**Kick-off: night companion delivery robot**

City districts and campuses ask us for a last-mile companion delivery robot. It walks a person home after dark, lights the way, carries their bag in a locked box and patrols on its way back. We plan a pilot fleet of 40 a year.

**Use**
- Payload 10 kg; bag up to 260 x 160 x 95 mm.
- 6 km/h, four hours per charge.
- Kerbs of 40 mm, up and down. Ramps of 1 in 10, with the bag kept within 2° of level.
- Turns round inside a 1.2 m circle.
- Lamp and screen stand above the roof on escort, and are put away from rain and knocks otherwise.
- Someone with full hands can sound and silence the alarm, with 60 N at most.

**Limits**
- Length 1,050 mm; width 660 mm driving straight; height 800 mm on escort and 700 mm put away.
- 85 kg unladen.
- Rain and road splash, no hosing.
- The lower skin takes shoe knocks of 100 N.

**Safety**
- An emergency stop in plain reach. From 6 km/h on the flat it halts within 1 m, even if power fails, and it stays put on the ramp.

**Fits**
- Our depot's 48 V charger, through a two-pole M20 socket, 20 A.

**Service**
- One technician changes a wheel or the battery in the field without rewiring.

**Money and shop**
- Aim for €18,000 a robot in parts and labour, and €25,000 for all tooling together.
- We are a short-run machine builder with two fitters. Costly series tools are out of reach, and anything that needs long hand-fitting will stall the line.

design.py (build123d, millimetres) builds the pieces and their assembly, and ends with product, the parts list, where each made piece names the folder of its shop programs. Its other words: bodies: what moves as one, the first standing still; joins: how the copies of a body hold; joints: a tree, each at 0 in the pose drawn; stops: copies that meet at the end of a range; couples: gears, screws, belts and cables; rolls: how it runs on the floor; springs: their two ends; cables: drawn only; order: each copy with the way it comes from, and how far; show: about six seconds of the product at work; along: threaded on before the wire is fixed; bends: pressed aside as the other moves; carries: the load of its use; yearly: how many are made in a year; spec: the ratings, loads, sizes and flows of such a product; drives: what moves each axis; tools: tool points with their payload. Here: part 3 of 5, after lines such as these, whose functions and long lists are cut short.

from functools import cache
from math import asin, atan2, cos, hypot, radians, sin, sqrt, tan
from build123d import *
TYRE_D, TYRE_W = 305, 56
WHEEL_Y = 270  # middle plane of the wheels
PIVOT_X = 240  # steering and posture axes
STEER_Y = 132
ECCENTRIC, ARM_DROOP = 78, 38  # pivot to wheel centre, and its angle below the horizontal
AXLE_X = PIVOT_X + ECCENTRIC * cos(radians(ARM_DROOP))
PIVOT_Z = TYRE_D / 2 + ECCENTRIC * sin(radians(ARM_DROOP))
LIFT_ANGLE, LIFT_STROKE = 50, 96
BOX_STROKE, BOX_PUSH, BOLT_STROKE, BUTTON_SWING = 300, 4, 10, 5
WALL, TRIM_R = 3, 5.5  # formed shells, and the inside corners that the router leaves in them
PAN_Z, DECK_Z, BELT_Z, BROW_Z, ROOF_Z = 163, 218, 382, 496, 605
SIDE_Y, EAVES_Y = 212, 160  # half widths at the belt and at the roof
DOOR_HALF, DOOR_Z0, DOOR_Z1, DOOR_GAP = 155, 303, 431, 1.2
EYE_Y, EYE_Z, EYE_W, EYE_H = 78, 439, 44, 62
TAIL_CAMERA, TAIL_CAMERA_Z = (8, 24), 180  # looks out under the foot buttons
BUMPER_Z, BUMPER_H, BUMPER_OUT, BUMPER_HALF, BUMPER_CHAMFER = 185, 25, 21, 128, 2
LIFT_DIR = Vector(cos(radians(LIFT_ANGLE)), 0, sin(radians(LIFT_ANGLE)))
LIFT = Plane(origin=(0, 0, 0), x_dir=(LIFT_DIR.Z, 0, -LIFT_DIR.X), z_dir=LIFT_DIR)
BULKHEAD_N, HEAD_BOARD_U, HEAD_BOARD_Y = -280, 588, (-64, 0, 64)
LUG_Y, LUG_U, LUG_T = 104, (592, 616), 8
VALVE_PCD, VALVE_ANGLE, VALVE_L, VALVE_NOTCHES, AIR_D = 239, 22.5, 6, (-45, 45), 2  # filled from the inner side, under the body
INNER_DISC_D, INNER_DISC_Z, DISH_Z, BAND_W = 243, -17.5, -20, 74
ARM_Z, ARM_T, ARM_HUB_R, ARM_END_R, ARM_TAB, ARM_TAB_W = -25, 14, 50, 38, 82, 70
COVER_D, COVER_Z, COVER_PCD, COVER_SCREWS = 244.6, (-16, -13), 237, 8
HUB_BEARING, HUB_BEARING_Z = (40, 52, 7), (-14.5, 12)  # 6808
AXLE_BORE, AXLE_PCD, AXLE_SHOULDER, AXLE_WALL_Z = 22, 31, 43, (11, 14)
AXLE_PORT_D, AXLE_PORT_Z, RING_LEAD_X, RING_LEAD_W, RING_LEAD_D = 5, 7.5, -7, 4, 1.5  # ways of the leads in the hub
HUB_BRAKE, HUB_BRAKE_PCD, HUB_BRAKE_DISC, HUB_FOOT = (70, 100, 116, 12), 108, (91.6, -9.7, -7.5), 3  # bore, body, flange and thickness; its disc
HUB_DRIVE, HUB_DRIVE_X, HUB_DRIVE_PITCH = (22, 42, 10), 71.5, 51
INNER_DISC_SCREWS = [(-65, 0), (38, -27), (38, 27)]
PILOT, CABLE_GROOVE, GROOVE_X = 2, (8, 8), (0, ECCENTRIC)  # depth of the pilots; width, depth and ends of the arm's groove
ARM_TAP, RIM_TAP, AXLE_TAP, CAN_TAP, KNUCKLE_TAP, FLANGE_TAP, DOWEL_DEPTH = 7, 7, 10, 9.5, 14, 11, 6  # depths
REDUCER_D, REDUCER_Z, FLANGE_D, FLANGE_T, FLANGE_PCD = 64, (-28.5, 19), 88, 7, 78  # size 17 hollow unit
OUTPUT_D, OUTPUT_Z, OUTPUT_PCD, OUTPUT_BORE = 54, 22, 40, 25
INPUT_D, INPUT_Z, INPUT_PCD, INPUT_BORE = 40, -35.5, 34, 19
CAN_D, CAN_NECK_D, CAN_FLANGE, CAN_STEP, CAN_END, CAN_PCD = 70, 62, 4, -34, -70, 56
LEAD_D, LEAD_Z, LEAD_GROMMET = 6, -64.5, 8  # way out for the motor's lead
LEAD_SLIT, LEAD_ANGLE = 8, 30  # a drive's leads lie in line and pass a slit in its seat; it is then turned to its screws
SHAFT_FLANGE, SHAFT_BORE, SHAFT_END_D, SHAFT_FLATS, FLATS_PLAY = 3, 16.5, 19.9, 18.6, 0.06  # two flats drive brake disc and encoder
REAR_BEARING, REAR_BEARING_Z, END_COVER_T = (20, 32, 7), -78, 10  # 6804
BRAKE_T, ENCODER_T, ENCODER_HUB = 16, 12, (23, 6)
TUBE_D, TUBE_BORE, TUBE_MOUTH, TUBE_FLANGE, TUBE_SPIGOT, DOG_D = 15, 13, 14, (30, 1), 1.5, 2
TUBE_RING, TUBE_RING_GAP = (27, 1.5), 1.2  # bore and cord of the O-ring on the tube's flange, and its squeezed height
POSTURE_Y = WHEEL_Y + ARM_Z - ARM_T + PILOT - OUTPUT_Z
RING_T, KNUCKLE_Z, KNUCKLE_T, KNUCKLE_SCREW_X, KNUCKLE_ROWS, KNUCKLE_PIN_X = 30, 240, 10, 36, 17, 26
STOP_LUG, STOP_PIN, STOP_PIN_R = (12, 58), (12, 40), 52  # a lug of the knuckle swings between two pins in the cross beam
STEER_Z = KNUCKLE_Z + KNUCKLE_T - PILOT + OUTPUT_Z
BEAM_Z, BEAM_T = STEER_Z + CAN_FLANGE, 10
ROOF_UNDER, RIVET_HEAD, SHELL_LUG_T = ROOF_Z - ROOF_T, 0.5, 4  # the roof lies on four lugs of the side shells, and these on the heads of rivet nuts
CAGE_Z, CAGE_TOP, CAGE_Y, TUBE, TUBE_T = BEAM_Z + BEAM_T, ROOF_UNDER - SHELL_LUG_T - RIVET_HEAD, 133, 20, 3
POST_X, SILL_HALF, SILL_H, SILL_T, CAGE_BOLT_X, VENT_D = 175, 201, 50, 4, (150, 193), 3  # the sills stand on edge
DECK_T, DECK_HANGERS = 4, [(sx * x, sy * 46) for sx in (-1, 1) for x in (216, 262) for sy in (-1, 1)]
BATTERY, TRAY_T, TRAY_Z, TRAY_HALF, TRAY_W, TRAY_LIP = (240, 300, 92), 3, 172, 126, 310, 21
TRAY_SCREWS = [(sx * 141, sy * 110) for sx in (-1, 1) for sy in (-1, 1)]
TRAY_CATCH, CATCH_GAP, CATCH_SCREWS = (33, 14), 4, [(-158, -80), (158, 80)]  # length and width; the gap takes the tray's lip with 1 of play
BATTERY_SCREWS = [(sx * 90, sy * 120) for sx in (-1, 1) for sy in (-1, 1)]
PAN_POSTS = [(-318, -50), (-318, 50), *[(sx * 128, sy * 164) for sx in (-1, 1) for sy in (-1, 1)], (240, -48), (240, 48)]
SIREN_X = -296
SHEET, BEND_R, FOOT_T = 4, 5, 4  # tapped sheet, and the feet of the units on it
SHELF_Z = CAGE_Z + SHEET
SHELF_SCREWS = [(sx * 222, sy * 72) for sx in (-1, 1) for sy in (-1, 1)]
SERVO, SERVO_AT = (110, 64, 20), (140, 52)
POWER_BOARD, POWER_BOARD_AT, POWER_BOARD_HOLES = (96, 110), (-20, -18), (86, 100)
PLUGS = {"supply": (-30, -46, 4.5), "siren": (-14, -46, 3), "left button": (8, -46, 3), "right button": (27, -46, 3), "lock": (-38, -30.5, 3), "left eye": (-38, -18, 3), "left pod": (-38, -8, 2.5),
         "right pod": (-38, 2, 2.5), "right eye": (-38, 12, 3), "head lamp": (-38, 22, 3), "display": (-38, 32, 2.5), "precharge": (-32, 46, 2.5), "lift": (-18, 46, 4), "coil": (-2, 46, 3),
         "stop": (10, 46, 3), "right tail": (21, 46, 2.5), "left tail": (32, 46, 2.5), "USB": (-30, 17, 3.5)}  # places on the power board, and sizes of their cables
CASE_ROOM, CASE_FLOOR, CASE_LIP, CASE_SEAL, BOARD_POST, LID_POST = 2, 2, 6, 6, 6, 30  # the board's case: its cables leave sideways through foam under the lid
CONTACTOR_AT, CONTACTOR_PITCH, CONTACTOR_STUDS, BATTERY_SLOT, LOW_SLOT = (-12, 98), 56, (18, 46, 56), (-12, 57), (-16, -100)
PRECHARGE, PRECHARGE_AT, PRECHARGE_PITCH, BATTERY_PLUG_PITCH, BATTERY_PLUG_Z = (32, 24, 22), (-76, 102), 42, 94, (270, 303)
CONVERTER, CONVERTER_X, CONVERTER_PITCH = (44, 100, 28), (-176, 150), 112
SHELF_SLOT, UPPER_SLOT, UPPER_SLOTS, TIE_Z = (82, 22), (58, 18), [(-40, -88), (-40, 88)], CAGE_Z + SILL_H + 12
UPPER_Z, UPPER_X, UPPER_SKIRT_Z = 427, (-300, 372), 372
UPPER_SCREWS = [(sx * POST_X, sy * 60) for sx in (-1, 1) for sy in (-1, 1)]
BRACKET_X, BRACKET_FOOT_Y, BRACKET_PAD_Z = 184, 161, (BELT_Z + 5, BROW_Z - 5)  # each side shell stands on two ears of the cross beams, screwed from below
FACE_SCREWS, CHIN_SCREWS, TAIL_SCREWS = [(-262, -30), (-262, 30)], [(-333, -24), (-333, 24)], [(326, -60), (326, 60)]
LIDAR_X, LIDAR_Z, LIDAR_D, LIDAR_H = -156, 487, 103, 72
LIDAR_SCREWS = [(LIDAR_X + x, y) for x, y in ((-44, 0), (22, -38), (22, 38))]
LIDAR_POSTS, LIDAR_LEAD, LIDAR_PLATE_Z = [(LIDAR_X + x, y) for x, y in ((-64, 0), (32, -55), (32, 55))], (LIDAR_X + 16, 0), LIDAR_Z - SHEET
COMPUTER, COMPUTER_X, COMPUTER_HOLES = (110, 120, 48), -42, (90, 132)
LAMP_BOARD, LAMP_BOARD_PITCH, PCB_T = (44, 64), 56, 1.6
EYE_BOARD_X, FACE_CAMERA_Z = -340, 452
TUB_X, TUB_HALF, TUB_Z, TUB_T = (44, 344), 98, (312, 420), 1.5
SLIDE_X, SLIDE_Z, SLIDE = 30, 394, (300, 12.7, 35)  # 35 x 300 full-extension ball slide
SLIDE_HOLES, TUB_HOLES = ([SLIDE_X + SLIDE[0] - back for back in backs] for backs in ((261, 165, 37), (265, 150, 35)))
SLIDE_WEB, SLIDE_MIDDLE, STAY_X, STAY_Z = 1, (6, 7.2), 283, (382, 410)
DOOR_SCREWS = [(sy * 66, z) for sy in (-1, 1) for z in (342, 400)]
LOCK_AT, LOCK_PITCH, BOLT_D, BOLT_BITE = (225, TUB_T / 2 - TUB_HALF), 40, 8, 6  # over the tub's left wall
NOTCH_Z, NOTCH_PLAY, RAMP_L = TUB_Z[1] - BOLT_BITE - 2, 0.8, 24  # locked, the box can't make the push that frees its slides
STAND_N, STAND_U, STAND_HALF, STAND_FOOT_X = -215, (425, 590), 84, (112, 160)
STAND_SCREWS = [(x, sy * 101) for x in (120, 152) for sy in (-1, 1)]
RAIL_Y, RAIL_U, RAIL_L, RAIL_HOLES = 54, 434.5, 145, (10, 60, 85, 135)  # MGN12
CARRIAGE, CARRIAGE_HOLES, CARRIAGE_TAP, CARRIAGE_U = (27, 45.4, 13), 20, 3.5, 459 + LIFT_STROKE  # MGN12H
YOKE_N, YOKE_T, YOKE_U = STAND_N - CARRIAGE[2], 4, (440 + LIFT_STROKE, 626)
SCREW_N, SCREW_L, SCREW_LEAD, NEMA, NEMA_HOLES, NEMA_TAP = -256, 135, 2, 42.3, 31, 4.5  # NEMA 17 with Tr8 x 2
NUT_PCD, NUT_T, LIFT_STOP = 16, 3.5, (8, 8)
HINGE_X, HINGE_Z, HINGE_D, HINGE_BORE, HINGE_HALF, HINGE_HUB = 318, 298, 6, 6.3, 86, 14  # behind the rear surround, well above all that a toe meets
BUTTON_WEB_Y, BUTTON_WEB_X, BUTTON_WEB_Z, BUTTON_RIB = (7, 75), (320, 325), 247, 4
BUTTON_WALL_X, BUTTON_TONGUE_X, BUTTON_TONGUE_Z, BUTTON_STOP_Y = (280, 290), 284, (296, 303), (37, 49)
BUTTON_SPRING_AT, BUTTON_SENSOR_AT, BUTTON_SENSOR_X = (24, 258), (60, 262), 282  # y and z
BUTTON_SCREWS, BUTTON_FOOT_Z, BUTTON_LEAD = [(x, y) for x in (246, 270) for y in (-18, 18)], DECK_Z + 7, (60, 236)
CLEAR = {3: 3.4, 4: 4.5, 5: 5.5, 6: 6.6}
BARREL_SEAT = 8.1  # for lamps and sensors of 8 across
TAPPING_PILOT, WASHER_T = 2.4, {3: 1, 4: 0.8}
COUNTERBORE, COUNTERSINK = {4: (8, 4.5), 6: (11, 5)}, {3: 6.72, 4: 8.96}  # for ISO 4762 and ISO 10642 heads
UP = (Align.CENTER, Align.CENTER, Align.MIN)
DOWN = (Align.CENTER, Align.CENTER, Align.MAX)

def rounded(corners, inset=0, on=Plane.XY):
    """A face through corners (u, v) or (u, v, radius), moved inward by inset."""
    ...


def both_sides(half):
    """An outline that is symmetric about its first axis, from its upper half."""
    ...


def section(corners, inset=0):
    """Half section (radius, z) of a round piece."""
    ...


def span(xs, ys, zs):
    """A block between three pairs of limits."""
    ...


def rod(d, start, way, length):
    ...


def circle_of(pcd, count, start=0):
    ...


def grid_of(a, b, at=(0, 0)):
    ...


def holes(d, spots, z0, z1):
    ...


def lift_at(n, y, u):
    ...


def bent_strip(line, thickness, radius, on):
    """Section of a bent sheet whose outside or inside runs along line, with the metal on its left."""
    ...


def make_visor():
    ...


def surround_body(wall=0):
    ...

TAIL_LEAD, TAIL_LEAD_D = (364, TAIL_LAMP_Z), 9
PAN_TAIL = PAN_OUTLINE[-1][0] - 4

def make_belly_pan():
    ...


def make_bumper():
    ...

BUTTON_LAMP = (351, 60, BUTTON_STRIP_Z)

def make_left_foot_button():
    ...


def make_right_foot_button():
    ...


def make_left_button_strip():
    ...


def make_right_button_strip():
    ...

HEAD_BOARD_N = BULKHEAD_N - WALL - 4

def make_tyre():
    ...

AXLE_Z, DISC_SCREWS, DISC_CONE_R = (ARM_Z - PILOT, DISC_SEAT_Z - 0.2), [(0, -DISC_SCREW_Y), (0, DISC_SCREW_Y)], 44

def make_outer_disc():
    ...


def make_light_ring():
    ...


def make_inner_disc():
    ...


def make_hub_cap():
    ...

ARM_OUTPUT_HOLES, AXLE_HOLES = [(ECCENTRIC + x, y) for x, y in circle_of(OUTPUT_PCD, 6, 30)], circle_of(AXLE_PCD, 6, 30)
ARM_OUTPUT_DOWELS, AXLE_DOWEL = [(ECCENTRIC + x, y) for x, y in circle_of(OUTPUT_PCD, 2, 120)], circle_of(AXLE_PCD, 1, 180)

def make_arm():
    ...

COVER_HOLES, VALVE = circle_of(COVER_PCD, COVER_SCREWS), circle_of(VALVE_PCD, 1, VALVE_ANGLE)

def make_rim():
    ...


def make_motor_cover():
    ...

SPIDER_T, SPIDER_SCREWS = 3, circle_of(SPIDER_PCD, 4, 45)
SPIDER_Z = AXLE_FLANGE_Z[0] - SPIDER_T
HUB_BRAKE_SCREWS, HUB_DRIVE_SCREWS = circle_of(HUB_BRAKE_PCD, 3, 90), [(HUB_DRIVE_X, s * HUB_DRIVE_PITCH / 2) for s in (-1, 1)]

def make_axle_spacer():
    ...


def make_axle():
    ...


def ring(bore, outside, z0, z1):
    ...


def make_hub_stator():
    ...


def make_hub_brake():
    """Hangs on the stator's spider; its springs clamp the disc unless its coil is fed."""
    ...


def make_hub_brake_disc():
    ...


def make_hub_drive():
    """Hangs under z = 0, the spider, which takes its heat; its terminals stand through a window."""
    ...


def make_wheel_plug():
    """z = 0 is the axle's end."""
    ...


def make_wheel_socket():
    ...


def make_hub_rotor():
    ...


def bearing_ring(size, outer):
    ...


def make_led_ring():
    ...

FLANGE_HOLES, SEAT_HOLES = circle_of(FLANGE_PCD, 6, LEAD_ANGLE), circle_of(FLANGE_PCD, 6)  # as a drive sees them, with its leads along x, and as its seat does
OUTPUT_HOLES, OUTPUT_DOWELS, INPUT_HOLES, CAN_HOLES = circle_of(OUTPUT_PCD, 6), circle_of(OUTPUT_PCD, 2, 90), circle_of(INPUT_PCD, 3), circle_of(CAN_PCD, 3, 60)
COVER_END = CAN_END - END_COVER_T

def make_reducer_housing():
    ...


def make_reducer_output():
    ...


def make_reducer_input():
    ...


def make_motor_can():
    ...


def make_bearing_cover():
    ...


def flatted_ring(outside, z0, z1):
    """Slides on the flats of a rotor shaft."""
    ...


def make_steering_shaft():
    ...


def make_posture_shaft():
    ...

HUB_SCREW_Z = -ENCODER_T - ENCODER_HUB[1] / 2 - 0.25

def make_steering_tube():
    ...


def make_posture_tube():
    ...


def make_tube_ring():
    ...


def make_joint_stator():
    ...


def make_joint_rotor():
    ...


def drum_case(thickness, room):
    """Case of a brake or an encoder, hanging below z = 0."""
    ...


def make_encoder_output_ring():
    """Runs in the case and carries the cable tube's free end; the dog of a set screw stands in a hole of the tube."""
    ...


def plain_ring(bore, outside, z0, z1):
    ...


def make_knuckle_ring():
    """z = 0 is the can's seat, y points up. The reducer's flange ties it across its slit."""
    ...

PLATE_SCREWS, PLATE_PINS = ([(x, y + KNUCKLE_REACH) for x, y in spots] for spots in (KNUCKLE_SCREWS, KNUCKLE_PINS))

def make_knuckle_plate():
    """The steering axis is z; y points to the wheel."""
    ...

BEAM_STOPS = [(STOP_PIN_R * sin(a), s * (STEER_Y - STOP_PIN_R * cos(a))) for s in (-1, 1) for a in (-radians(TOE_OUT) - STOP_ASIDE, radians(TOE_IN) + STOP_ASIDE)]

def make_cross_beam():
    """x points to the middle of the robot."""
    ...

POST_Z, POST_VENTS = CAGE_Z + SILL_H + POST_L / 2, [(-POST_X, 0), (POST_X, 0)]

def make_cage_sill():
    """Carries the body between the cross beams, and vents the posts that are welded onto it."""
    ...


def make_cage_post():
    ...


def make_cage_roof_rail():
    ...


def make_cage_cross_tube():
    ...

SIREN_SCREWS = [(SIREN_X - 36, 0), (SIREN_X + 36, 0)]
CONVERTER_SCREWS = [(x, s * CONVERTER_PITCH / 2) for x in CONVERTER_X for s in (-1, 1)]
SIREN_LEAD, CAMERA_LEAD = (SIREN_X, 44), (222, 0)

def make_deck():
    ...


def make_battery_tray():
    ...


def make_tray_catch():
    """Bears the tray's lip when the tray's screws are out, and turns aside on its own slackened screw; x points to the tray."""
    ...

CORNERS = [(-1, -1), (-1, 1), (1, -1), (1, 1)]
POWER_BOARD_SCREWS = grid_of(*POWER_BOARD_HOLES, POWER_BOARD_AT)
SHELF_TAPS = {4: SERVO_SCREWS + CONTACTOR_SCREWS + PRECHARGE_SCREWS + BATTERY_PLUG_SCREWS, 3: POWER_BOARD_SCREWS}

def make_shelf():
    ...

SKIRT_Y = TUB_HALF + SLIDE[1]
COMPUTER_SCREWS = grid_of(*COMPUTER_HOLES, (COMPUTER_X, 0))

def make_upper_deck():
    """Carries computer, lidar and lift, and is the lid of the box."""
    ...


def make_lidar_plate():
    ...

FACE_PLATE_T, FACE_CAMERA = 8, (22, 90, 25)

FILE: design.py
def make_tail_carrier():
    z, sill, heel, toe = UPPER_Z, DOOR_Z1 + 5, UPPER_X[1], TAIL_SCREWS[0][0] - 10
    side_view = [(toe, z), (heel, z), (heel + 7, sill), (420, sill), (420, sill + 34), (401, sill + 34), (396, sill + 6), (heel + 4, sill + 6), (heel - 3, z + 6), (toe, z + 6)]
    with BuildPart() as carrier:
        extrude(rounded(side_view, on=Plane.XZ), 75, both=True)
        add(surround_body(WALL), mode=Mode.INTERSECT)
        add(holes(CLEAR[4], TAIL_SCREWS, z, z + 6), mode=Mode.SUBTRACT)
    return carrier.part


def make_button_bracket():
    """The buttons' tongues rest on its wall, and their webs meet its two blocks when they are pressed."""
    (x0, x1), top, toe, half, hub = BUTTON_WALL_X, BUTTON_TONGUE_Z[0], BUTTON_SCREWS[0][0] - 8, 32, HINGE_HUB / 2 + 1
    stop = BUTTON_WEB_X[0] - (HINGE_Z - BUTTON_WEB_Z) * sin(radians(BUTTON_SWING))
    lugs = [(-HINGE_HALF, -BUTTON_WEB_Y[1] - 0.4), (0.4 - BUTTON_WEB_Y[0], BUTTON_WEB_Y[0] - 0.4), (BUTTON_WEB_Y[1] + 0.4, HINGE_HALF)]
    lug = [(x0, top - 44), (x1, top - 44), (HINGE_X + hub, HINGE_Z - hub, 4), (HINGE_X + hub, HINGE_Z + hub, hub - 1), (x1, HINGE_Z + hub), (x0, top)]
    along = lambda d, spot, start, end: [rod(d, (start, s * spot[0], spot[1]), (1, 0, 0), end - start) for s in (-1, 1)]
    with BuildPart() as bracket:
        add([span((toe, x0), (-half, half), (DECK_Z, BUTTON_FOOT_Z)), span((x0, x1), (-HINGE_HALF, HINGE_HALF), (DECK_Z, top))])
        for y in (-half, -3, half - 6):
            extrude(rounded([(toe, BUTTON_FOOT_Z), (x0, BUTTON_FOOT_Z), (x0, BEAM_Z - 2)], on=Plane.XZ.offset(-y)), 6, dir=(0, 1, 0))
        for y0, y1 in lugs:
            extrude(rounded(lug, on=Plane.XZ.offset(-y0)), y1 - y0, dir=(0, 1, 0))
        add([span((x1, stop), (s * BUTTON_STOP_Y[0], s * BUTTON_STOP_Y[1]), (BUTTON_WEB_Z - 8, BUTTON_WEB_Z + 4)) for s in (-1, 1)])
        add(along(8, BUTTON_SPRING_AT, x1, x1 + 8) + along(14, BUTTON_SENSOR_AT, x1, x1 + 10))
        add(along(BARREL_SEAT, BUTTON_SENSOR_AT, x0, x1 + 10) + along(4, BUTTON_LEAD, x0, x1) + holes(CLEAR[4], BUTTON_SCREWS, DECK_Z, BUTTON_FOOT_Z), mode=Mode.SUBTRACT)
        add(rod(HINGE_BORE, (HINGE_X, -HINGE_HALF, HINGE_Z), (0, 1, 0), 2 * HINGE_HALF), mode=Mode.SUBTRACT)
    return bracket.part


def make_button_pin():
    with BuildPart() as pin:
        Cylinder(HINGE_D / 2, 2 * HINGE_HALF)
    return pin.part


BUTTON_SPRING = {"wire": 1.4, "outer": 11.5, "active_coils": 7, "free_length": 36, "fitted_length": BUTTON_WEB_X[0] - BUTTON_WALL_X[1]}


def make_button_spring():
    return plain_ring(BUTTON_SPRING["outer"] - 2 * BUTTON_SPRING["wire"], BUTTON_SPRING["outer"], 0, BUTTON_SPRING["fitted_length"])


# ---- Box and lift

def make_tub():
    (x0, x1), (z0, z1), t, r = TUB_X, TUB_Z, TUB_T, 2
    short = t + r + 0.5  # the walls stop short of each other at the corners
    notch = (LOCK_AT[0] - BOLT_D / 2 - NOTCH_PLAY, LOCK_AT[0] + BOLT_D / 2 + NOTCH_PLAY)
    ramp = [(x0 + short, NOTCH_Z), (x0 + short + RAMP_L, z1), (x0 + short, z1)]  # lifts the bolt as the box is pushed shut
    with BuildPart() as tub:
        extrude(bent_strip([(-TUB_HALF, z1), (-TUB_HALF, z0), (TUB_HALF, z0), (TUB_HALF, z1)], t, r, Plane.YZ.offset(x0 + short)), x1 - x0 - 2 * short)
        extrude(bent_strip([(x0, NOTCH_Z), (x0, z0), (x1, z0), (x1, z1)], t, r, Plane.XZ), TUB_HALF - short, both=True)
        add(span(notch, (-TUB_HALF, t - TUB_HALF), (NOTCH_Z, z1)), mode=Mode.SUBTRACT)
        extrude(rounded(ramp, on=Plane.XZ.offset(TUB_HALF - t)), t, mode=Mode.SUBTRACT)
        add([rod(CLEAR[4], (x, -150, SLIDE_Z), (0, 1, 0), 300) for x in TUB_HOLES], mode=Mode.SUBTRACT)
        add([rod(3.2, (x1 - t, y, z), (1, 0, 0), t) for y, z in DOOR_SCREWS], mode=Mode.SUBTRACT)
    return tub.part


def make_door_stay():
    """Ties the tub's rear wall, which carries the door, to the slides."""
    x, y, (z0, z1) = TUB_X[1] - TUB_T, TUB_HALF - TUB_T, STAY_Z
    with BuildPart() as stay:
        extrude(bent_strip([(STAY_X, -y), (x, -y), (x, y), (STAY_X, y)], TUB_T, 2, Plane.XY.offset(z0)), z1 - z0)
        add(rod(CLEAR[4], (TUB_HOLES[-1], -150, SLIDE_Z), (0, 1, 0), 300), mode=Mode.SUBTRACT)
        add([rod(3.2, (x - TUB_T, *spot), (1, 0, 0), TUB_T) for spot in DOOR_SCREWS], mode=Mode.SUBTRACT)
    return stay.part


def make_slide_channel():
    """Fixed member with the middle rail, which has holes for the driver; y = 0 is the tub's side, z = 0 the slide's middle."""
    (length, depth, height), (near, far) = SLIDE, SLIDE_MIDDLE
    with BuildPart() as channel:
        add(span((SLIDE_X, SLIDE_X + length), (2, depth), (-height / 2, height / 2)))
        add([span((TUB_X[0] - BOX_PUSH, 400), ys, (-h, h)) for ys, h in (((far, depth - SLIDE_WEB), 9.5), ((3.3, near), 10.6), ((0, 3.3), 9.1))], mode=Mode.SUBTRACT)
        add([rod(d, (x, 0, 0), (0, 1, 0), reach) for x in SLIDE_HOLES for d, reach in ((CLEAR[4], depth), (9, far))], mode=Mode.SUBTRACT)
    return channel.part


def make_slide_runner():
    """Drawer member; the low heads of its screws lie between its flanges."""
    ends, depth = (TUB_X[0], SLIDE_X + SLIDE[0]), SLIDE_MIDDLE[0] - 0.1
    with BuildPart() as runner:
        add([span(ends, ys, (-h, h)) for ys, h in (((3.4, depth), 10.5), ((0, 3.4), 9))])
        add(span(ends, (SLIDE_WEB, depth), (-7.5, 7.5)), mode=Mode.SUBTRACT)
        add([rod(CLEAR[4], (x, 0, 0), (0, 1, 0), SLIDE_WEB) for x in TUB_HOLES], mode=Mode.SUBTRACT)
    return runner.part


def make_lock_body():
    with BuildPart() as lock:
        Box(LOCK_PITCH + 12, 26, 2, align=UP)
        Box(28, 26, 50, align=UP)
        add(holes(BOLT_D + 0.2, [(0, 0)], 0, 22) + holes(12.2, [(0, 0)], 22, 42) + holes(CLEAR[4], [(-LOCK_PITCH / 2, 0), (LOCK_PITCH / 2, 0)], 0, 2), mode=Mode.SUBTRACT)
    return lock.part


def make_lock_bolt():
    with BuildPart() as bolt:
        add(holes(BOLT_D, [(0, 0)], TUB_Z[1] - BOLT_BITE - UPPER_Z, 22) + holes(12, [(0, 0)], 22, 42 - BOLT_STROKE))
        chamfer(bolt.edges().sort_by(Axis.Z)[0], 1)
    return bolt.part


TAB_U = STAND_U[0] - BEND_R - SHEET  # face of the stand's tab that the motor bears on
RAIL_SCREWS = [(s * RAIL_Y, RAIL_U + u) for s in (-1, 1) for u in RAIL_HOLES]
LIFT_STOPS = [(RAIL_Y + 11, CARRIAGE_U + u) for u in (-LIFT_STROKE - (CARRIAGE[1] + LIFT_STOP[0]) / 2, (CARRIAGE[1] + LIFT_STOP[0]) / 2)]
CARRIAGE_SCREWS = [spot for s in (-1, 1) for spot in grid_of(CARRIAGE_HOLES, CARRIAGE_HOLES, (s * RAIL_Y, CARRIAGE_U))]
NEMA_SCREWS = grid_of(NEMA_HOLES, NEMA_HOLES, (SCREW_N, 0))
NUT_U = YOKE_U[0] - BEND_R - YOKE_T


def across_lift(d, spots, n0, n1):
    return [rod(d, lift_at(n0, y, u), LIFT.x_dir, n1 - n0) for y, u in spots]


def make_lift_stand():
    t, r, (u0, u1), (x0, x1) = SHEET, BEND_R, STAND_U, STAND_FOOT_X
    root, knee, half = STAND_N + t + r, UPPER_Z + t + r, STAND_HALF
    side_view = lambda n, u: (lift_at(n, 0, u).X, lift_at(n, 0, u).Z)
    cheek = [(x0, knee), (x1, knee), (x1, knee + 22), side_view(root + 14, u1), side_view(root, u1), side_view(root, u0), side_view(root + 14, u0), (x0, knee + 3)]
    with BuildPart() as stand:
        extrude(bent_strip([(root + 1, half), (STAND_N, half), (STAND_N, -half), (root + 1, -half)], t, r, LIFT.offset(u0)), u1 - u0)
        extrude(rounded(cheek, on=Plane.XZ.offset(-half)), t)
        extrude(bent_strip([(half - t, knee + 1), (half - t, UPPER_Z), (half + 26, UPPER_Z)], t, r, Plane.YZ.offset(x0)), x1 - x0)
        mirror(about=Plane.XZ)
        side = Plane(origin=(0, 0, 0), x_dir=LIFT.x_dir, z_dir=(0, -1, 0))
        extrude(bent_strip([(SCREW_N - 23, TAB_U), (STAND_N + t, TAB_U), (STAND_N + t, u0 + 1)], t, r, side), 24, both=True)
        add([LIFT.location * hole for hole in holes(22.5, [(SCREW_N, 0)], TAB_U, TAB_U + t) + holes(CLEAR[3], NEMA_SCREWS, TAB_U, TAB_U + t)], mode=Mode.SUBTRACT)
        add(across_lift(3, RAIL_SCREWS, STAND_N, STAND_N + t) + across_lift(4, LIFT_STOPS, STAND_N, STAND_N + t), mode=Mode.SUBTRACT)
        add(holes(CLEAR[4], STAND_SCREWS, UPPER_Z, UPPER_Z + t), mode=Mode.SUBTRACT)
    return stand.part


NUT_SCREWS = [(SCREW_N, -NUT_PCD / 2), (SCREW_N, NUT_PCD / 2)]
YOKE_TAPS = [(s * LUG_Y, u) for s in (-1, 1) for u in LUG_U]

def make_lift_yoke():
    (u0, u1), front = YOKE_U, YOKE_N - YOKE_T
    half = [(u0, 73, 4), (LUG_U[0] - 36, LUG_Y + 9, 8), (u1, LUG_Y + 9, 4)]
    with BuildPart() as yoke:
        extrude(rounded(both_sides(half), on=Plane(origin=lift_at(front, 0, 0), x_dir=LIFT_DIR, z_dir=LIFT.x_dir)), YOKE_T)
        side = Plane(origin=(0, 0, 0), x_dir=LIFT.x_dir, z_dir=(0, -1, 0))
        extrude(bent_strip([(SCREW_N - 14, NUT_U), (YOKE_N, NUT_U), (YOKE_N, u0 + 1)], YOKE_T, BEND_R, side), 18, both=True)
        add([LIFT.location * hole for hole in holes(10.5, [(SCREW_N, 0)], NUT_U, NUT_U + YOKE_T) + holes(CLEAR[3], NUT_SCREWS, NUT_U, NUT_U + YOKE_T)], mode=Mode.SUBTRACT)
        add(across_lift(CLEAR[3], CARRIAGE_SCREWS, front, YOKE_N) + across_lift(4, YOKE_TAPS, front, YOKE_N), mode=Mode.SUBTRACT)
    return yoke.part


def make_rail():
    """x runs along it from its lower end."""
    with BuildPart() as rail:
        add(span((0, RAIL_L), (-6, 6), (0, 8)))
        add([span((0, RAIL_L), (s * 5, s * 6), (4.5, 6.5)) for s in (-1, 1)], mode=Mode.SUBTRACT)
        with Locations(*[(RAIL_HOLES[0] + 25 * k, 0, 8) for k in range(6)]):
            CounterBoreHole(1.75, 3, 4.5)
    return rail.part


def make_carriage():
    width, length, height = CARRIAGE
    with BuildPart() as block:
        add(span((-length / 2, length / 2), (-width / 2, width / 2), (3, height)))
        add([span((-30, 30), (-w, w), zs) for w, zs in ((6.05, (2, 4.55)), (5.05, (4.55, 6.45)), (6.05, (6.45, 8.05)))], mode=Mode.SUBTRACT)
        add(holes(3, grid_of(CARRIAGE_HOLES, CARRIAGE_HOLES), height - CARRIAGE_TAP, height), mode=Mode.SUBTRACT)
    return block.part


def make_lift_motor():
    with BuildPart() as motor:
        Box(NEMA, NEMA, 52, align=DOWN)  # 40 long, with encoder and driver on its back
        chamfer(motor.edges().filter_by(Axis.Z), 4.5)
        Cylinder(11, 2, align=UP)
        add(holes(8.1, [(0, 0)], -8, 2) + holes(26.2, [(0, 0)], -28.05, -7.95) + holes(3, grid_of(NEMA_HOLES, NEMA_HOLES), -NEMA_TAP, 0), mode=Mode.SUBTRACT)
    return motor.part


def make_lead_screw():
    with BuildPart() as screw:
        add(holes(8, [(0, 0)], -8, SCREW_L) + holes(26, [(0, 0)], -28, -8))
    return screw.part


def make_lead_nut():
    with BuildPart() as nut:
        add([ring(8.05, 22, -NUT_T, 0), ring(8.05, 10.2, 0, 15 - NUT_T)])
        add(holes(3.5, circle_of(NUT_PCD, 4), -NUT_T, 0), mode=Mode.SUBTRACT)
    return nut.part


# ---- Boards and bought electrics

def make_power_board():
    with BuildPart() as board:
        Box(*POWER_BOARD, PCB_T, align=UP)
        add(holes(3.2, grid_of(*POWER_BOARD_HOLES), 0, PCB_T), mode=Mode.SUBTRACT)
    return board.part


BOARD_Z = SHELF_Z + CASE_FLOOR + BOARD_POST
LID_Z = BOARD_Z + PCB_T + LID_POST
CASE_TOP, CASE_CABLE_Z = LID_Z - CASE_SEAL, LID_Z - CASE_SEAL / 2


def case_plan(grow, z):
    """The room round the power board, grown."""
    (x0, y0), _, _, (x1, y1) = grid_of(*(side + 2 * CASE_ROOM for side in POWER_BOARD), POWER_BOARD_AT)
    return rounded([(x0, y0, 3), (x1, y0, 3), (x1, y1, 3), (x0, y1, 3)], -grow, Plane.XY.offset(z))


def way_out(name):
    """Where a socket's cable turns over the board, and the way that it leaves the case."""
    x, y, _ = PLUGS[name]
    return Vector(POWER_BOARD_AT[0] + x, POWER_BOARD_AT[1] + y, CASE_CABLE_Z), Vector(-1, 0, 0) if abs(y) < 40 else Vector(0, y / abs(y), 0)


def make_board_case():
    flare = CASE_TOP - 2 - (CASE_LIP - WALL)
    with BuildPart() as case:
        extrude(case_plan(WALL, SHELF_Z), flare - SHELF_Z)
        loft([case_plan(WALL, flare), case_plan(CASE_LIP, CASE_TOP - 2)])
        extrude(case_plan(CASE_LIP, CASE_TOP - 2), 2)
        extrude(case_plan(0, SHELF_Z + CASE_FLOOR), CASE_TOP - SHELF_Z, mode=Mode.SUBTRACT)
        add(holes(CLEAR[3], POWER_BOARD_SCREWS, SHELF_Z, SHELF_Z + CASE_FLOOR), mode=Mode.SUBTRACT)
    return case.part


def make_board_seal():
    """Two strips of foam with the cables between them, drawn at their free height."""
    with BuildPart() as seal:
        extrude(case_plan(CASE_LIP, CASE_TOP - 1.2), CASE_SEAL + 2.4)
        extrude(case_plan(0, CASE_TOP - 1.2), CASE_SEAL + 2.4, mode=Mode.SUBTRACT)
        add([rod(d, *way_out(name), 130) for name, (x, y, d) in PLUGS.items()], mode=Mode.SUBTRACT)
    return seal.part


def make_board_lid():
    with BuildPart() as lid:
        extrude(case_plan(CASE_LIP + 1, 0), WALL)
        add(holes(CLEAR[3], POWER_BOARD_SCREWS, 0, WALL), mode=Mode.SUBTRACT)
    return lid.part


def make_lamp_board():
    with BuildPart() as board:
        Box(*LAMP_BOARD, PCB_T, align=UP)
        add(holes(3.2, [(0, -LAMP_BOARD_PITCH / 2), (0, LAMP_BOARD_PITCH / 2)], 0, PCB_T), mode=Mode.SUBTRACT)
    return board.part


def flanged_case(body, flange, spots, fins=0):
    """A case on a screw flange, with cooling fins along y."""
    with BuildPart() as case:
        Box(*flange, FOOT_T, align=UP)
        Box(*body, align=UP)
        if fins:
            with Locations((0, 0, body[2])), GridLocations(body[0] / fins, 0, fins - 1, 1):
                Box(body[0] / fins / 2, body[1], body[2] / 5, align=DOWN, mode=Mode.SUBTRACT)
        add(holes(CLEAR[4], spots, 0, FOOT_T), mode=Mode.SUBTRACT)
    return case.part


def make_battery():
    with BuildPart() as pack:
        Box(*BATTERY, align=UP)
        chamfer(pack.edges(), 4)
        add(span((BATTERY_SLOT[0] - 26, BATTERY_SLOT[0] + 26), (BATTERY_SLOT[1] - 8, BATTERY_SLOT[1] + 8), (BATTERY[2], BATTERY[2] + 8)))  # socket
        add(holes(6, BATTERY_SCREWS, 0, 10), mode=Mode.SUBTRACT)
    return pack.part


def make_battery_plug():
    """Stands in the shelf, z = 0, with all the pack's leads; the pack's socket enters it as the tray is lifted in."""
    z0, z1 = (z - SHELF_Z for z in BATTERY_PLUG_Z)
    with BuildPart() as plug:
        with BuildSketch(Plane.XY.offset(z0)):
            SlotOverall(SHELF_SLOT[0] - 1, SHELF_SLOT[1] - 1)
        extrude(amount=z1 - z0)
        Box(BATTERY_PLUG_PITCH + 10, SHELF_SLOT[1], FOOT_T, align=UP)
        add(span((-26.2, 26.2), (-8.2, 8.2), (z0, TRAY_Z + TRAY_T + BATTERY[2] + 8 - SHELF_Z)), mode=Mode.SUBTRACT)
        add(holes(CLEAR[4], [(s * BATTERY_PLUG_PITCH / 2, 0) for s in (-1, 1)], 0, FOOT_T), mode=Mode.SUBTRACT)
    return plug.part


STUDS = [(s * CONTACTOR_STUDS[0] / 2, 0) for s in (-1, 1)]


def make_stud_boot():
    height = CONTACTOR_STUDS[2] - CONTACTOR_STUDS[1]
    with BuildPart() as boot:
        Cylinder(8, height + 3, align=UP)
        fillet(boot.edges().sort_by(Axis.Z)[-1], 3)
        Cylinder(3.9, height, align=UP, mode=Mode.SUBTRACT)
    return boot.part


def make_contactor():
    with BuildPart() as contactor:
        with BuildSketch():
            SlotOverall(CONTACTOR_PITCH + 12, 16)
        extrude(amount=FOOT_T)
        Cylinder(20, CONTACTOR_STUDS[1], align=UP)
        add(holes(8, STUDS, *CONTACTOR_STUDS[1:]))
        add(holes(CLEAR[4], [(-CONTACTOR_PITCH / 2, 0), (CONTACTOR_PITCH / 2, 0)], 0, FOOT_T), mode=Mode.SUBTRACT)
    return contactor.part


def make_lidar():
    r = LIDAR_D / 2
    with BuildPart() as lidar:
        revolve(section([(0, 0), (r, 0), (r, 18), (r - 2, 19), (r - 2, LIDAR_H - 15), (r, LIDAR_H - 14), (r, LIDAR_H - 3), (r - 3, LIDAR_H), (0, LIDAR_H)]), Axis.Z)
        add(holes(4, [(x - LIDAR_X, y) for x, y in LIDAR_SCREWS], 0, 10), mode=Mode.SUBTRACT)
    return lidar.part


def make_siren():
    with BuildPart() as siren:
        with BuildSketch():
            SlotOverall(84, 14)
        extrude(amount=FOOT_T)
        revolve(section([(0, 0), (24, 0), (29, 36), (26, 36), (8, 14), (0, 14)]), Axis.Z)
        add(holes(CLEAR[4], [(-36, 0), (36, 0)], 0, FOOT_T), mode=Mode.SUBTRACT)
    return siren.part


def panel_part(front, neck, back):
    """A switch or socket through a panel at z = 0: (diameter, length) before it, in it and behind it."""
    with BuildPart() as part:
        add(holes(front[0], [(0, 0)], 0, front[1]) + holes(neck[0], [(0, 0)], -neck[1] - back[1], 0))
        chamfer(part.edges().sort_by(Axis.Z)[-1], front[0] / 10)
    return part.part


def make_stop_button():
    """A 40 mm mushroom, turned to release; z = 0 is the face of its yellow collar."""
    with BuildPart() as button:
        revolve(section([(0, -44), (11, -44), (11, 0), (15, 0), (15, 10), (12, 12), (12, 19), (20, 19), (20, 27, 3), (10, 31), (0, 31)]), Axis.Z)
    return button.part


def make_depth_camera():
    with BuildPart() as camera:
        Box(FACE_CAMERA[1], FACE_CAMERA[2], FACE_CAMERA[0], align=UP)
        fillet(camera.edges().filter_by(Axis.Z), 10)
        add(holes(3, [(-22.5, 0), (22.5, 0)], 0, 6), mode=Mode.SUBTRACT)
    return camera.part


def block(size):
    with BuildPart() as part:
        Box(*size, align=UP)
    return part.part


def drum(d, length):
    with BuildPart() as part:
        Cylinder(d / 2, length, align=UP)
    return part.part


# ---- Fasteners: the head bears on z = 0 and the shank points down

def screw(d, length, head, key):
    with BuildPart() as part:
        revolve(section([(0, -length), (d / 2 - 0.4, -length), (d / 2, 0.4 - length), *head, (0, head[-1][1])]), Axis.Z)
        with BuildSketch(Plane.XY.offset(head[-1][1])):
            RegularPolygon(key / 2, 6, major_radius=False)
        extrude(amount=-0.4 * d, mode=Mode.SUBTRACT)
    return part.part


@cache
def cap_screw(d, length):
    r = {3: 2.75, 4: 3.5, 5: 4.25, 6: 5}[d]
    return screw(d, length, [(d / 2, 0), (r, 0), (r, 0.9 * d), (r - 0.1 * d, d)], {3: 2.5, 4: 3, 5: 4, 6: 5}[d])


@cache
def button_screw(d, length):
    r = {3: 2.85, 4: 3.8, 5: 4.75, 6: 5.25}[d]
    return screw(d, length, [(d / 2, 0), (r, 0), (r, 0.1 * d), (0.5 * d, 0.55 * d)], {3: 2, 4: 2.5, 5: 3, 6: 4}[d])


@cache
def sunk_screw(d, length):
    return screw(d, length, [(d / 2, -0.62 * d), (1.12 * d, 0)], {3: 2, 4: 2.5}[d])


@cache
def tapping_screw(length):
    with BuildPart() as part:
        revolve(section([(0, -length), (0.3, -length), (1.45, 2.3 - length), (1.45, 0), (2.75, 0), (2.75, 1.4), (1.8, 2.4), (0, 2.4)]), Axis.Z)
        with Locations((0, 0, 2.4)):
            Box(2.8, 0.6, 1.4, align=DOWN, mode=Mode.SUBTRACT)
            Box(0.6, 2.8, 1.4, align=DOWN, mode=Mode.SUBTRACT)
    return part.part


def make_set_screw():
    hub, wall = (ENCODER_HUB[0] - TUBE_D) / 2, (TUBE_D - TUBE_BORE) / 2
    with BuildPart() as part:
        revolve(section([(0, -hub - wall), (DOG_D / 2 - 0.02, -hub - wall), (DOG_D / 2 - 0.02, -hub), (1.5, 0.5 - hub), (1.5, 0), (0, 0)]), Axis.Z)
        with BuildSketch():
            RegularPolygon(0.75, 6, major_radius=False)
        extrude(amount=-1.5, mode=Mode.SUBTRACT)
    return part.part


@cache
def lock_nut(d):
    """Stands on z = 0."""
    across, hexagon, height = {3: (5.5, 2.4, 4), 4: (7, 3.2, 5)}[d]
    with BuildPart() as nut:
        with BuildSketch():
            RegularPolygon(across / 2, 6, major_radius=False)
        extrude(amount=hexagon)
        Cylinder(0.47 * across, height, align=UP)
        Hole(d / 2)
    return nut.part


def make_rivet_nut():
    with BuildPart() as nut:
        revolve(section([(2, -10), (2.95, -10), (2.95, 0), (3.45, 0), (3.45, RIVET_HEAD), (2.35, RIVET_HEAD), (2.35, -5.5), (2, -5.5)]), Axis.Z)
    return nut.part


def make_grommet():
    with BuildPart() as grommet:
        revolve(section([(2.5, -1.5), (5, -1.5), (5, 0), (4, 0), (4, DECK_T), (5, DECK_T), (5, DECK_T + 1.5), (2.5, DECK_T + 1.5)]), Axis.Z)
    return grommet.part


def edge_trim(slot):
    """Lines a slot in a sheet that lies on z = 0."""
    length, width = slot
    with BuildPart() as trim:
        for grow, z0, z1 in ((6, -1, 0), (0, 0, SHEET), (6, SHEET, SHEET + 1)):
            with BuildSketch(Plane.XY.offset(z0)):
                SlotOverall(length + grow, width + grow)
                SlotOverall(length - 2, width - 2, mode=Mode.SUBTRACT)
            extrude(amount=z1 - z0)
    return trim.part


LANE_X, LANE_Y, LANE_PITCH = 191, 118, 5  # where each corner's four cables rise beside the cage's post


def make_cable_tie():
    """Round a post, whose middle is the origin, and the cables beside it."""
    half, x, y, strap = TUBE / 2, LANE_X - POST_X, LANE_Y - CAGE_Y, 1.3
    loop = [(-half, -half), (x - 1, y - 2.2), (x + 3 * LANE_PITCH + 1.1, y - 2.2), (x + 3 * LANE_PITCH + 1.1, y + 1.5), (half, half), (-half, half)]
    with BuildPart() as tie:
        extrude(rounded([(*corner, 0) for corner in loop], -strap), 2.4, both=True)
        add(span((-half - 5.6, -half), (-4, 4), (-4, 4)))
        extrude(rounded(loop), 4, both=True, mode=Mode.SUBTRACT)
    return tie.part


def standoff(d, length, stud, across):
    """Hexagon post standing on z = 0, with a stud below and a thread in its top."""
    with BuildPart() as post:
        with BuildSketch():
            RegularPolygon(across / 2, 6, major_radius=False)
        extrude(amount=length)
        add(holes(d, [(0, 0)], -stud, 0))
        add(holes(d, [(0, 0)], length - min(length - 1, 10), length), mode=Mode.SUBTRACT)
    return post.part


# ---- Places

X, Y, Z = Vector(1, 0, 0), Vector(0, 1, 0), Vector(0, 0, 1)
SIDES = (-1, 1)
FLIP = Rot(180, 0, 0)


def frame(origin, z_dir, x_dir=None):
    return Plane(origin=origin, x_dir=x_dir, z_dir=z_dir).location


def on_top(spots, z):
    return [Pos(x, y, z) for x, y in spots]


def from_below(spots, z):
    return [Pos(x, y, z) * FLIP for x, y in spots]


def within(frames, places):
    return [outer * inner for outer in frames for inner in places]


def on_lift(spots, n):
    """Facing forward from a plane along the lift, x up the lift."""
    return [frame(lift_at(n, y, u), -LIFT.x_dir, LIFT_DIR) for y, u in spots]


def copies(piece, places):
    return [place * piece for place in places]


LEAD_COS, LEAD_SIN = cos(radians(LEAD_ANGLE)), sin(radians(LEAD_ANGLE))
STEER_AT = [frame((sx * PIVOT_X, sy * STEER_Y, STEER_Z), -Z, (-sx * LEAD_COS, -sy * LEAD_SIN, 0)) for sx, sy in CORNERS]
POSTURE_AT = [frame((sx * PIVOT_X, sy * POSTURE_Y, PIVOT_Z), Y * sy, (-sx * LEAD_COS, 0, -LEAD_SIN)) for sx, sy in CORNERS]
KNUCKLE_AT = [frame((sx * PIVOT_X, sy * STEER_Y, KNUCKLE_Z), Z, X * sy) for sx, sy in CORNERS]
ARM_AT = [frame((sx * AXLE_X, sy * WHEEL_Y, TYRE_D / 2), Y * sy, (-sx * cos(radians(ARM_DROOP)), 0, sin(radians(ARM_DROOP)))) for sx, sy in CORNERS]
WHEEL_AT = [frame((sx * AXLE_X, sy * WHEEL_Y, TYRE_D / 2), Y * sy, Z) for sx, sy in CORNERS]
DRIVE_AT = STEER_AT + POSTURE_AT
BEAM_AT = [frame((s * PIVOT_X, 0, BEAM_Z), Z, X * -s) for s in SIDES]
OUTPUT_AT = within(KNUCKLE_AT, from_below([(0, 0)], STEER_Z - KNUCKLE_Z)) + within(ARM_AT, [Pos(ECCENTRIC, 0, POSTURE_Y - WHEEL_Y) * Rot(0, 0, 30)])
ENCODER_AT = within(STEER_AT, [Pos(0, 0, COVER_END)]) + within(POSTURE_AT, [Pos(0, 0, COVER_END - BRAKE_T)])
ENCODER_HUB_AT = within(OUTPUT_AT[:4], [Pos(0, 0, COVER_END)]) + within(OUTPUT_AT[4:], [Pos(0, 0, COVER_END - BRAKE_T)])
BRAKE_AT = within(POSTURE_AT, [Pos(0, 0, COVER_END)])
BRACKET_AT = [frame((sx * BRACKET_X, sy * (SIDE_Y - WALL), 0), Y * -sy, X * sy) for sy in SIDES for sx in SIDES]
BRACKET_FEET = [(sx * BRACKET_X, sy * BRACKET_FOOT_Y) for sy in SIDES for sx in SIDES]
SLIDE_AT = [Pos(0, 0, SLIDE_Z) * Rot(0 if side > 0 else 180, 0, 0) * Pos(0, TUB_HALF, 0) for side in SIDES]
LAMP_BOARD_AT = [frame((EYE_BOARD_X + PCB_T, side * EYE_Y, EYE_Z), -X, -Y) for side in SIDES] + [at * Rot(0, 0, 90) for at in on_lift([(y, HEAD_BOARD_U) for y in HEAD_BOARD_Y], HEAD_BOARD_N)]
DECK_UNDER, PAN_FLOOR, SIDE_CAMERA_Z = DECK_Z - DECK_T, PAN_Z + WALL, 535
mirrored = lambda spot: [(spot[0], -spot[1]), spot]
at_buttons = lambda x, spot: [frame((x, s * spot[0], spot[1]), X) for s in SIDES]

if __name__ == "__main__":
    assembly = Compound(children=[
        *copies(make_cage_sill(), on_top(mirrored((0, CAGE_Y)), CAGE_Z + SILL_H / 2)),  # Cage sill
        *copies(make_cage_post(), [frame((sx * POST_X, sy * CAGE_Y, POST_Z), Y * -sy, Z) for sx, sy in CORNERS]),  # Cage post
        *copies(make_cage_cross_tube(), [Pos(s * POST_X, 0, UPPER_Z + TUBE / 2) * Rot(0, 0, 90) for s in SIDES]),  # Cage cross tube
        *copies(make_cage_roof_rail(), on_top(mirrored((0, CAGE_Y)), CAGE_TOP - TUBE / 2)),  # Cage roof rail
        *copies(make_cross_beam(), BEAM_AT),  # Cross beam
        *copies(drum(*STOP_PIN), within(BEAM_AT, on_top(BEAM_STOPS, BEAM_T - STOP_PIN[1]))),  # Stop pin
        *copies(cap_screw(6, 12), on_top([(sx * x, sy * CAGE_Y) for sx, sy in CORNERS for x in CAGE_BOLT_X], CAGE_Z + SILL_T)),  # Cage bolt
        *copies(make_reducer_housing(), DRIVE_AT),  # Reducer housing
        *copies(make_reducer_output(), OUTPUT_AT),  # Reducer output
        *copies(drum(4, 12), within(OUTPUT_AT, on_top(OUTPUT_DOWELS, OUTPUT_Z - DOWEL_DEPTH))),  # Output dowel
        *copies(make_reducer_input(), DRIVE_AT),  # Reducer input
        *copies(make_steering_shaft(), STEER_AT),  # Steering shaft
        *copies(make_posture_shaft(), POSTURE_AT),  # Posture shaft
        *copies(cap_screw(3, 8), within(DRIVE_AT, from_below(INPUT_HOLES, INPUT_Z - SHAFT_FLANGE))),  # Shaft screw
        *copies(make_motor_can(), DRIVE_AT),  # Motor can
        *copies(plain_ring(4.2, LEAD_D, -LEAD_GROMMET, 0), within(DRIVE_AT, [frame((CAN_NECK_D / 2 + 2, 0, LEAD_Z), X)])),  # Lead grommet
        *copies(make_joint_stator(), DRIVE_AT),  # Joint stator
        *copies(make_joint_rotor(), DRIVE_AT),  # Joint rotor
        *copies(bearing_ring(REAR_BEARING, False), within(DRIVE_AT, [Pos(0, 0, REAR_BEARING_Z)])),  # Rear bearing inner ring
        *copies(bearing_ring(REAR_BEARING, True), within(DRIVE_AT, [Pos(0, 0, REAR_BEARING_Z)])),  # Rear bearing outer ring
        *copies(make_bearing_cover(), DRIVE_AT),  # Bearing cover
        *copies(drum_case(BRAKE_T, (46, -8, -2)), BRAKE_AT),  # Brake
        *copies(flatted_ring(45.6, -7.9, -2.1), BRAKE_AT),  # Brake disc
        *copies(drum_case(ENCODER_T, (34, -11, -1)), ENCODER_AT),  # Encoder
        *copies(flatted_ring(33, -5, -1.5), ENCODER_AT),  # Encoder motor ring
        *copies(make_encoder_output_ring(), ENCODER_HUB_AT),  # Encoder output ring
        *copies(make_set_screw(), within(ENCODER_HUB_AT, [frame((ENCODER_HUB[0] / 2, 0, HUB_SCREW_Z), X)])),  # Encoder set screw
        *copies(cap_screw(3, 30), within(ENCODER_AT[:4], from_below(CAN_HOLES, -ENCODER_T))),  # Steering cover screw
        *copies(cap_screw(3, 45), within(ENCODER_AT[4:], from_below(CAN_HOLES, -ENCODER_T))),  # Posture cover screw
        *copies(cap_screw(4, 20), within(DRIVE_AT, on_top(FLANGE_HOLES, FLANGE_T))),  # Flange screw
        *copies(cap_screw(4, 16), within(KNUCKLE_AT, from_below(OUTPUT_HOLES, 0)) + within(OUTPUT_AT[4:], on_top(OUTPUT_HOLES, OUTPUT_Z + ARM_T - PILOT - COUNTERBORE[4][1]))),  # Output screw
        *copies(make_steering_tube(), OUTPUT_AT[:4]),  # Steering tube
        *copies(make_posture_tube(), OUTPUT_AT[4:]),  # Posture tube
        *copies(make_tube_ring(), within(OUTPUT_AT, [Pos(0, 0, OUTPUT_Z + TUBE_FLANGE[1] + TUBE_RING_GAP / 2)])),  # Tube ring
        *copies(make_knuckle_plate(), KNUCKLE_AT),  # Knuckle plate
        *copies(make_knuckle_ring(), [frame((sx * PIVOT_X, sy * (POSTURE_Y - CAN_FLANGE), PIVOT_Z), Y * sy, X * -sy) for sx, sy in CORNERS]),  # Knuckle ring
        *copies(drum(4, 12), within(KNUCKLE_AT, on_top(PLATE_PINS, 1 - DOWEL_DEPTH))),  # Knuckle dowel
        *copies(cap_screw(6, 16), within(KNUCKLE_AT, on_top(PLATE_SCREWS, KNUCKLE_T - COUNTERBORE[6][1]))),  # Knuckle screw
        *copies(make_arm(), ARM_AT),  # Arm
        *copies(make_wheel_plug(), within(ARM_AT, [Pos(0, 0, AXLE_Z[0])])),  # Wheel plug
        *copies(make_inner_disc(), ARM_AT),  # Inner disc
        *copies(sunk_screw(3, 12), within(ARM_AT, on_top(INNER_DISC_SCREWS, INNER_DISC_Z))),  # Inner disc screw
        *copies(make_hub_cap(), within(ARM_AT, from_below([(0, 0)], ARM_Z - ARM_T))),  # Hub cap
        *copies(make_axle(), ARM_AT),  # Axle
        *copies(plain_ring(RING_LEAD_D, RING_LEAD_W, *AXLE_WALL_Z), within(ARM_AT, [Pos(RING_LEAD_X, 0)])),  # Axle grommet
        *copies(make_axle_spacer(), ARM_AT),  # Axle spacer
        *copies(drum(4, 12), within(ARM_AT, from_below(AXLE_DOWEL, AXLE_Z[0] + DOWEL_DEPTH - 1))),  # Axle dowel
        *copies(make_wheel_socket(), within(ARM_AT, [Pos(0, 0, AXLE_Z[0])])),  # Wheel socket
        *copies(cap_screw(4, 16), within(ARM_AT, from_below(AXLE_HOLES, ARM_Z - ARM_T + COUNTERBORE[4][1]))),  # Axle screw
        *copies(make_hub_stator(), ARM_AT),  # Hub stator
        *copies(cap_screw(4, 10), within(ARM_AT, from_below(SPIDER_SCREWS, SPIDER_Z))),  # Stator screw
        *copies(make_hub_brake(), ARM_AT),  # Hub brake
        *copies(make_hub_brake_disc(), WHEEL_AT),  # Hub brake disc
        *copies(make_hub_drive(), within(ARM_AT, [Pos(HUB_DRIVE_X, 0, SPIDER_Z)])),  # Hub drive
        *copies(button_screw(3, 6), within(ARM_AT, from_below(HUB_BRAKE_SCREWS + HUB_DRIVE_SCREWS, SPIDER_Z - HUB_FOOT))),  # Spider screw
        *copies(bearing_ring(HUB_BEARING, False), within(ARM_AT, [Pos(0, 0, z) for z in HUB_BEARING_Z])),  # Hub bearing inner ring
        *copies(bearing_ring(HUB_BEARING, True), within(WHEEL_AT, [Pos(0, 0, z) for z in HUB_BEARING_Z])),  # Hub bearing outer ring
        *copies(make_hub_rotor(), WHEEL_AT),  # Hub rotor
        *copies(make_rim(), WHEEL_AT),  # Rim
        *copies(make_tyre(), WHEEL_AT),  # Tyre
        *copies(plain_ring(1.5, 5, 0, VALVE_L - 1), within(WHEEL_AT, on_top(VALVE, COVER_Z[1]))),  # Tyre valve
        *copies(make_motor_cover(), WHEEL_AT),  # Motor cover
        *copies(sunk_screw(3, 8), within(WHEEL_AT, from_below(COVER_HOLES, COVER_Z[0]))),  # Motor cover screw
        *copies(make_outer_disc(), ARM_AT),  # Outer disc
        *copies(make_light_ring(), ARM_AT),  # Light ring
        *copies(make_led_ring(), ARM_AT),  # Wheel lamp
        *copies(cap_screw(4, 10), within(ARM_AT, from_below(DISC_SCREWS, AXLE_WALL_Z[0]))),  # Outer disc screw
        Pos(0, 0, CAGE_Z) * make_shelf(),  # Shelf-1
        *copies(button_screw(4, 10), on_top(SHELF_SCREWS, SHELF_Z)),  # Shelf screw
        Pos(*LOW_SLOT, CAGE_Z) * edge_trim(SHELF_SLOT),  # Shelf edge trim-1
        Pos(*BATTERY_SLOT, SHELF_Z) * make_battery_plug(),  # Battery plug-1
        *copies(make_cable_tie(), [frame((sx * POST_X, sy * CAGE_Y, TIE_Z), Z * sx * sy, X * sx) for sx, sy in CORNERS]),  # Cable tie
        *copies(flanged_case((SERVO[0] - 20, *SERVO[1:]), SERVO[:2], [(s * (SERVO[0] / 2 - 5), 0) for s in SIDES], 10), on_top(grid_of(2 * SERVO_AT[0], 2 * SERVO_AT[1]), SHELF_Z)),  # Servo drive
        Pos(*CONTACTOR_AT, SHELF_Z) * make_contactor(),  # Contactor-1
        *copies(make_stud_boot(), within([Pos(*CONTACTOR_AT, SHELF_Z)], on_top(STUDS, CONTACTOR_STUDS[1]))),  # Stud boot
        Pos(*PRECHARGE_AT, SHELF_Z) * flanged_case(PRECHARGE, (PRECHARGE_PITCH + 10, PRECHARGE[1]), [(s * PRECHARGE_PITCH / 2, 0) for s in SIDES]),  # Precharge unit-1
        *copies(button_screw(4, 8), on_top(SHELF_TAPS[4], SHELF_Z + FOOT_T)),  # Shelf unit screw
        Location() * make_board_case(),  # Board case-1
        *copies(standoff(3, BOARD_POST, 6, 5.5), on_top(POWER_BOARD_SCREWS, SHELF_Z + CASE_FLOOR)),  # Board post
        Pos(*POWER_BOARD_AT, BOARD_Z) * make_power_board(),  # Power board-1
        *copies(standoff(3, LID_POST, 6, 5.5), on_top(POWER_BOARD_SCREWS, BOARD_Z + PCB_T)),  # Lid post
        Location() * make_board_seal(),  # Board seal-1
        Pos(0, 0, LID_Z) * make_board_lid(),  # Board lid-1
        *copies(button_screw(3, 8), on_top(POWER_BOARD_SCREWS, LID_Z + WALL)),  # Board screw
        Pos(0, 0, DECK_UNDER) * make_deck(),  # Deck-1
        *copies(plain_ring(6.4, 14, DECK_Z, BEAM_Z), on_top(DECK_HANGERS, 0)),  # Deck spacer
        *copies(cap_screw(6, 70), from_below(DECK_HANGERS, DECK_UNDER)),  # Deck bolt
        *copies(flanged_case(CONVERTER, (CONVERTER[0], CONVERTER_PITCH + 12), mirrored((0, CONVERTER_PITCH / 2)), 5), on_top([(x, 0) for x in CONVERTER_X], DECK_Z)),  # Converter
        *copies(button_screw(4, 8), on_top(CONVERTER_SCREWS, DECK_Z + FOOT_T) + from_below(SIREN_SCREWS, DECK_UNDER - FOOT_T)),  # Deck unit screw
        Pos(SIREN_X, 0, DECK_UNDER) * FLIP * make_siren(),  # Siren-1
        *copies(make_grommet(), on_top([SIREN_LEAD, CAMERA_LEAD], DECK_UNDER)),  # Deck grommet
        Location() * make_battery_tray(),  # Battery tray-1
        Pos(0, 0, TRAY_Z + TRAY_T) * make_battery(),  # Battery-1
        *copies(button_screw(6, 12), from_below(BATTERY_SCREWS, TRAY_Z)),  # Battery screw
        *copies(button_screw(4, 8), from_below(TRAY_SCREWS, DECK_UNDER - TRAY_T)),  # Tray screw
        *copies(plain_ring(4.3, 9, 0, CATCH_GAP), on_top(CATCH_SCREWS, DECK_UNDER - CATCH_GAP)),  # Catch spacer
        *copies(make_tray_catch(), [frame((x, y, DECK_UNDER - CATCH_GAP - SHEET), Z, X * (-x / abs(x))) for x, y in CATCH_SCREWS]),  # Tray catch
        *copies(cap_screw(4, 12), from_below(CATCH_SCREWS, DECK_UNDER - CATCH_GAP - SHEET)),  # Catch screw
        *copies(standoff(4, DECK_UNDER - PAN_FLOOR, 6, 8), from_below(PAN_POSTS, DECK_UNDER)),  # Pan post
        Location() * make_belly_pan(),  # Belly pan-1
        *copies(button_screw(4, 10), from_below(PAN_POSTS, PAN_Z)),  # Pan screw
        Pos(0, 0, BUMPER_Z) * make_bumper(),  # Bumper-1
        frame((PAN_TAIL + 1, 0, TAIL_CAMERA_Z), -X) * drum(*TAIL_CAMERA),  # Tail camera-1
        Location() * make_button_bracket(),  # Button bracket-1

        *copies(plain_ring(4.3, 9, 0, WASHER_T[4]), on_top(BUTTON_SCREWS, BUTTON_FOOT_Z)),  # Button bracket washer
        *copies(cap_screw(4, 12), on_top(BUTTON_SCREWS, BUTTON_FOOT_Z + WASHER_T[4])),  # Button bracket screw
        *copies(drum(8, 32), at_buttons(BUTTON_SENSOR_X, BUTTON_SENSOR_AT)),  # Button sensor
        *copies(make_button_spring(), at_buttons(BUTTON_WALL_X[1], BUTTON_SPRING_AT)),  # Button spring
        frame((HINGE_X, 0, HINGE_Z), Y) * make_button_pin(),  # Button pin-1
        Location() * make_left_foot_button(),  # Left foot button-1
        Location() * make_right_foot_button(),  # Right foot button-1
        Location() * make_left_button_strip(),  # Left button strip-1
        Location() * make_right_button_strip(),  # Right button strip-1
        *copies(drum(6, 3), at_buttons(BUTTON_WEB_X[0], BUTTON_SENSOR_AT)),  # Button magnet
        *copies(drum(8, 10), [frame((BUTTON_LAMP[0] - 8, s * BUTTON_LAMP[1], BUTTON_LAMP[2]), X) for s in SIDES] + [frame((TAIL_LEAD[0], s * 181, TAIL_LEAD[1]), Y * s) for s in SIDES]),  # Red lamp
        Location() * make_upper_deck(),  # Upper deck-1
        *copies(cap_screw(4, 8), on_top(UPPER_SCREWS, UPPER_Z + TUBE_T)),  # Upper deck screw
        *copies(edge_trim(UPPER_SLOT), on_top(UPPER_SLOTS, UPPER_Z - SHEET)),  # Upper edge trim
        *copies(make_slide_channel(), SLIDE_AT),  # Slide channel
        *copies(button_screw(4, 5), [frame((x, s * (SKIRT_Y - SLIDE_WEB), SLIDE_Z), Y * -s) for s in SIDES for x in SLIDE_HOLES]),  # Channel screw
        Pos(COMPUTER_X, 0, UPPER_Z) * flanged_case(COMPUTER, (COMPUTER[0], COMPUTER_HOLES[1] + 12), grid_of(*COMPUTER_HOLES), 12),  # Computer-1
        *copies(button_screw(4, 8), on_top(COMPUTER_SCREWS, UPPER_Z + FOOT_T)),  # Computer screw
        *copies(standoff(4, LIDAR_PLATE_Z - UPPER_Z, 6, 8), on_top(LIDAR_POSTS, UPPER_Z)),  # Lidar spacer
        Pos(0, 0, LIDAR_PLATE_Z) * make_lidar_plate(),  # Lidar plate-1
        Pos(LIDAR_X, 0, LIDAR_Z) * make_lidar(),  # Lidar-1
        *copies(cap_screw(4, 12), from_below(LIDAR_SCREWS, LIDAR_PLATE_Z) + on_top(LIDAR_POSTS, LIDAR_Z)),  # Lidar screw
        *copies(block((18, 24, 16)), [frame((-POST_X, s * (CAGE_Y + TUBE / 2), SIDE_CAMERA_Z), Y * s, X) for s in SIDES]),  # Side camera
        Location() * make_visor(),  # Visor-1
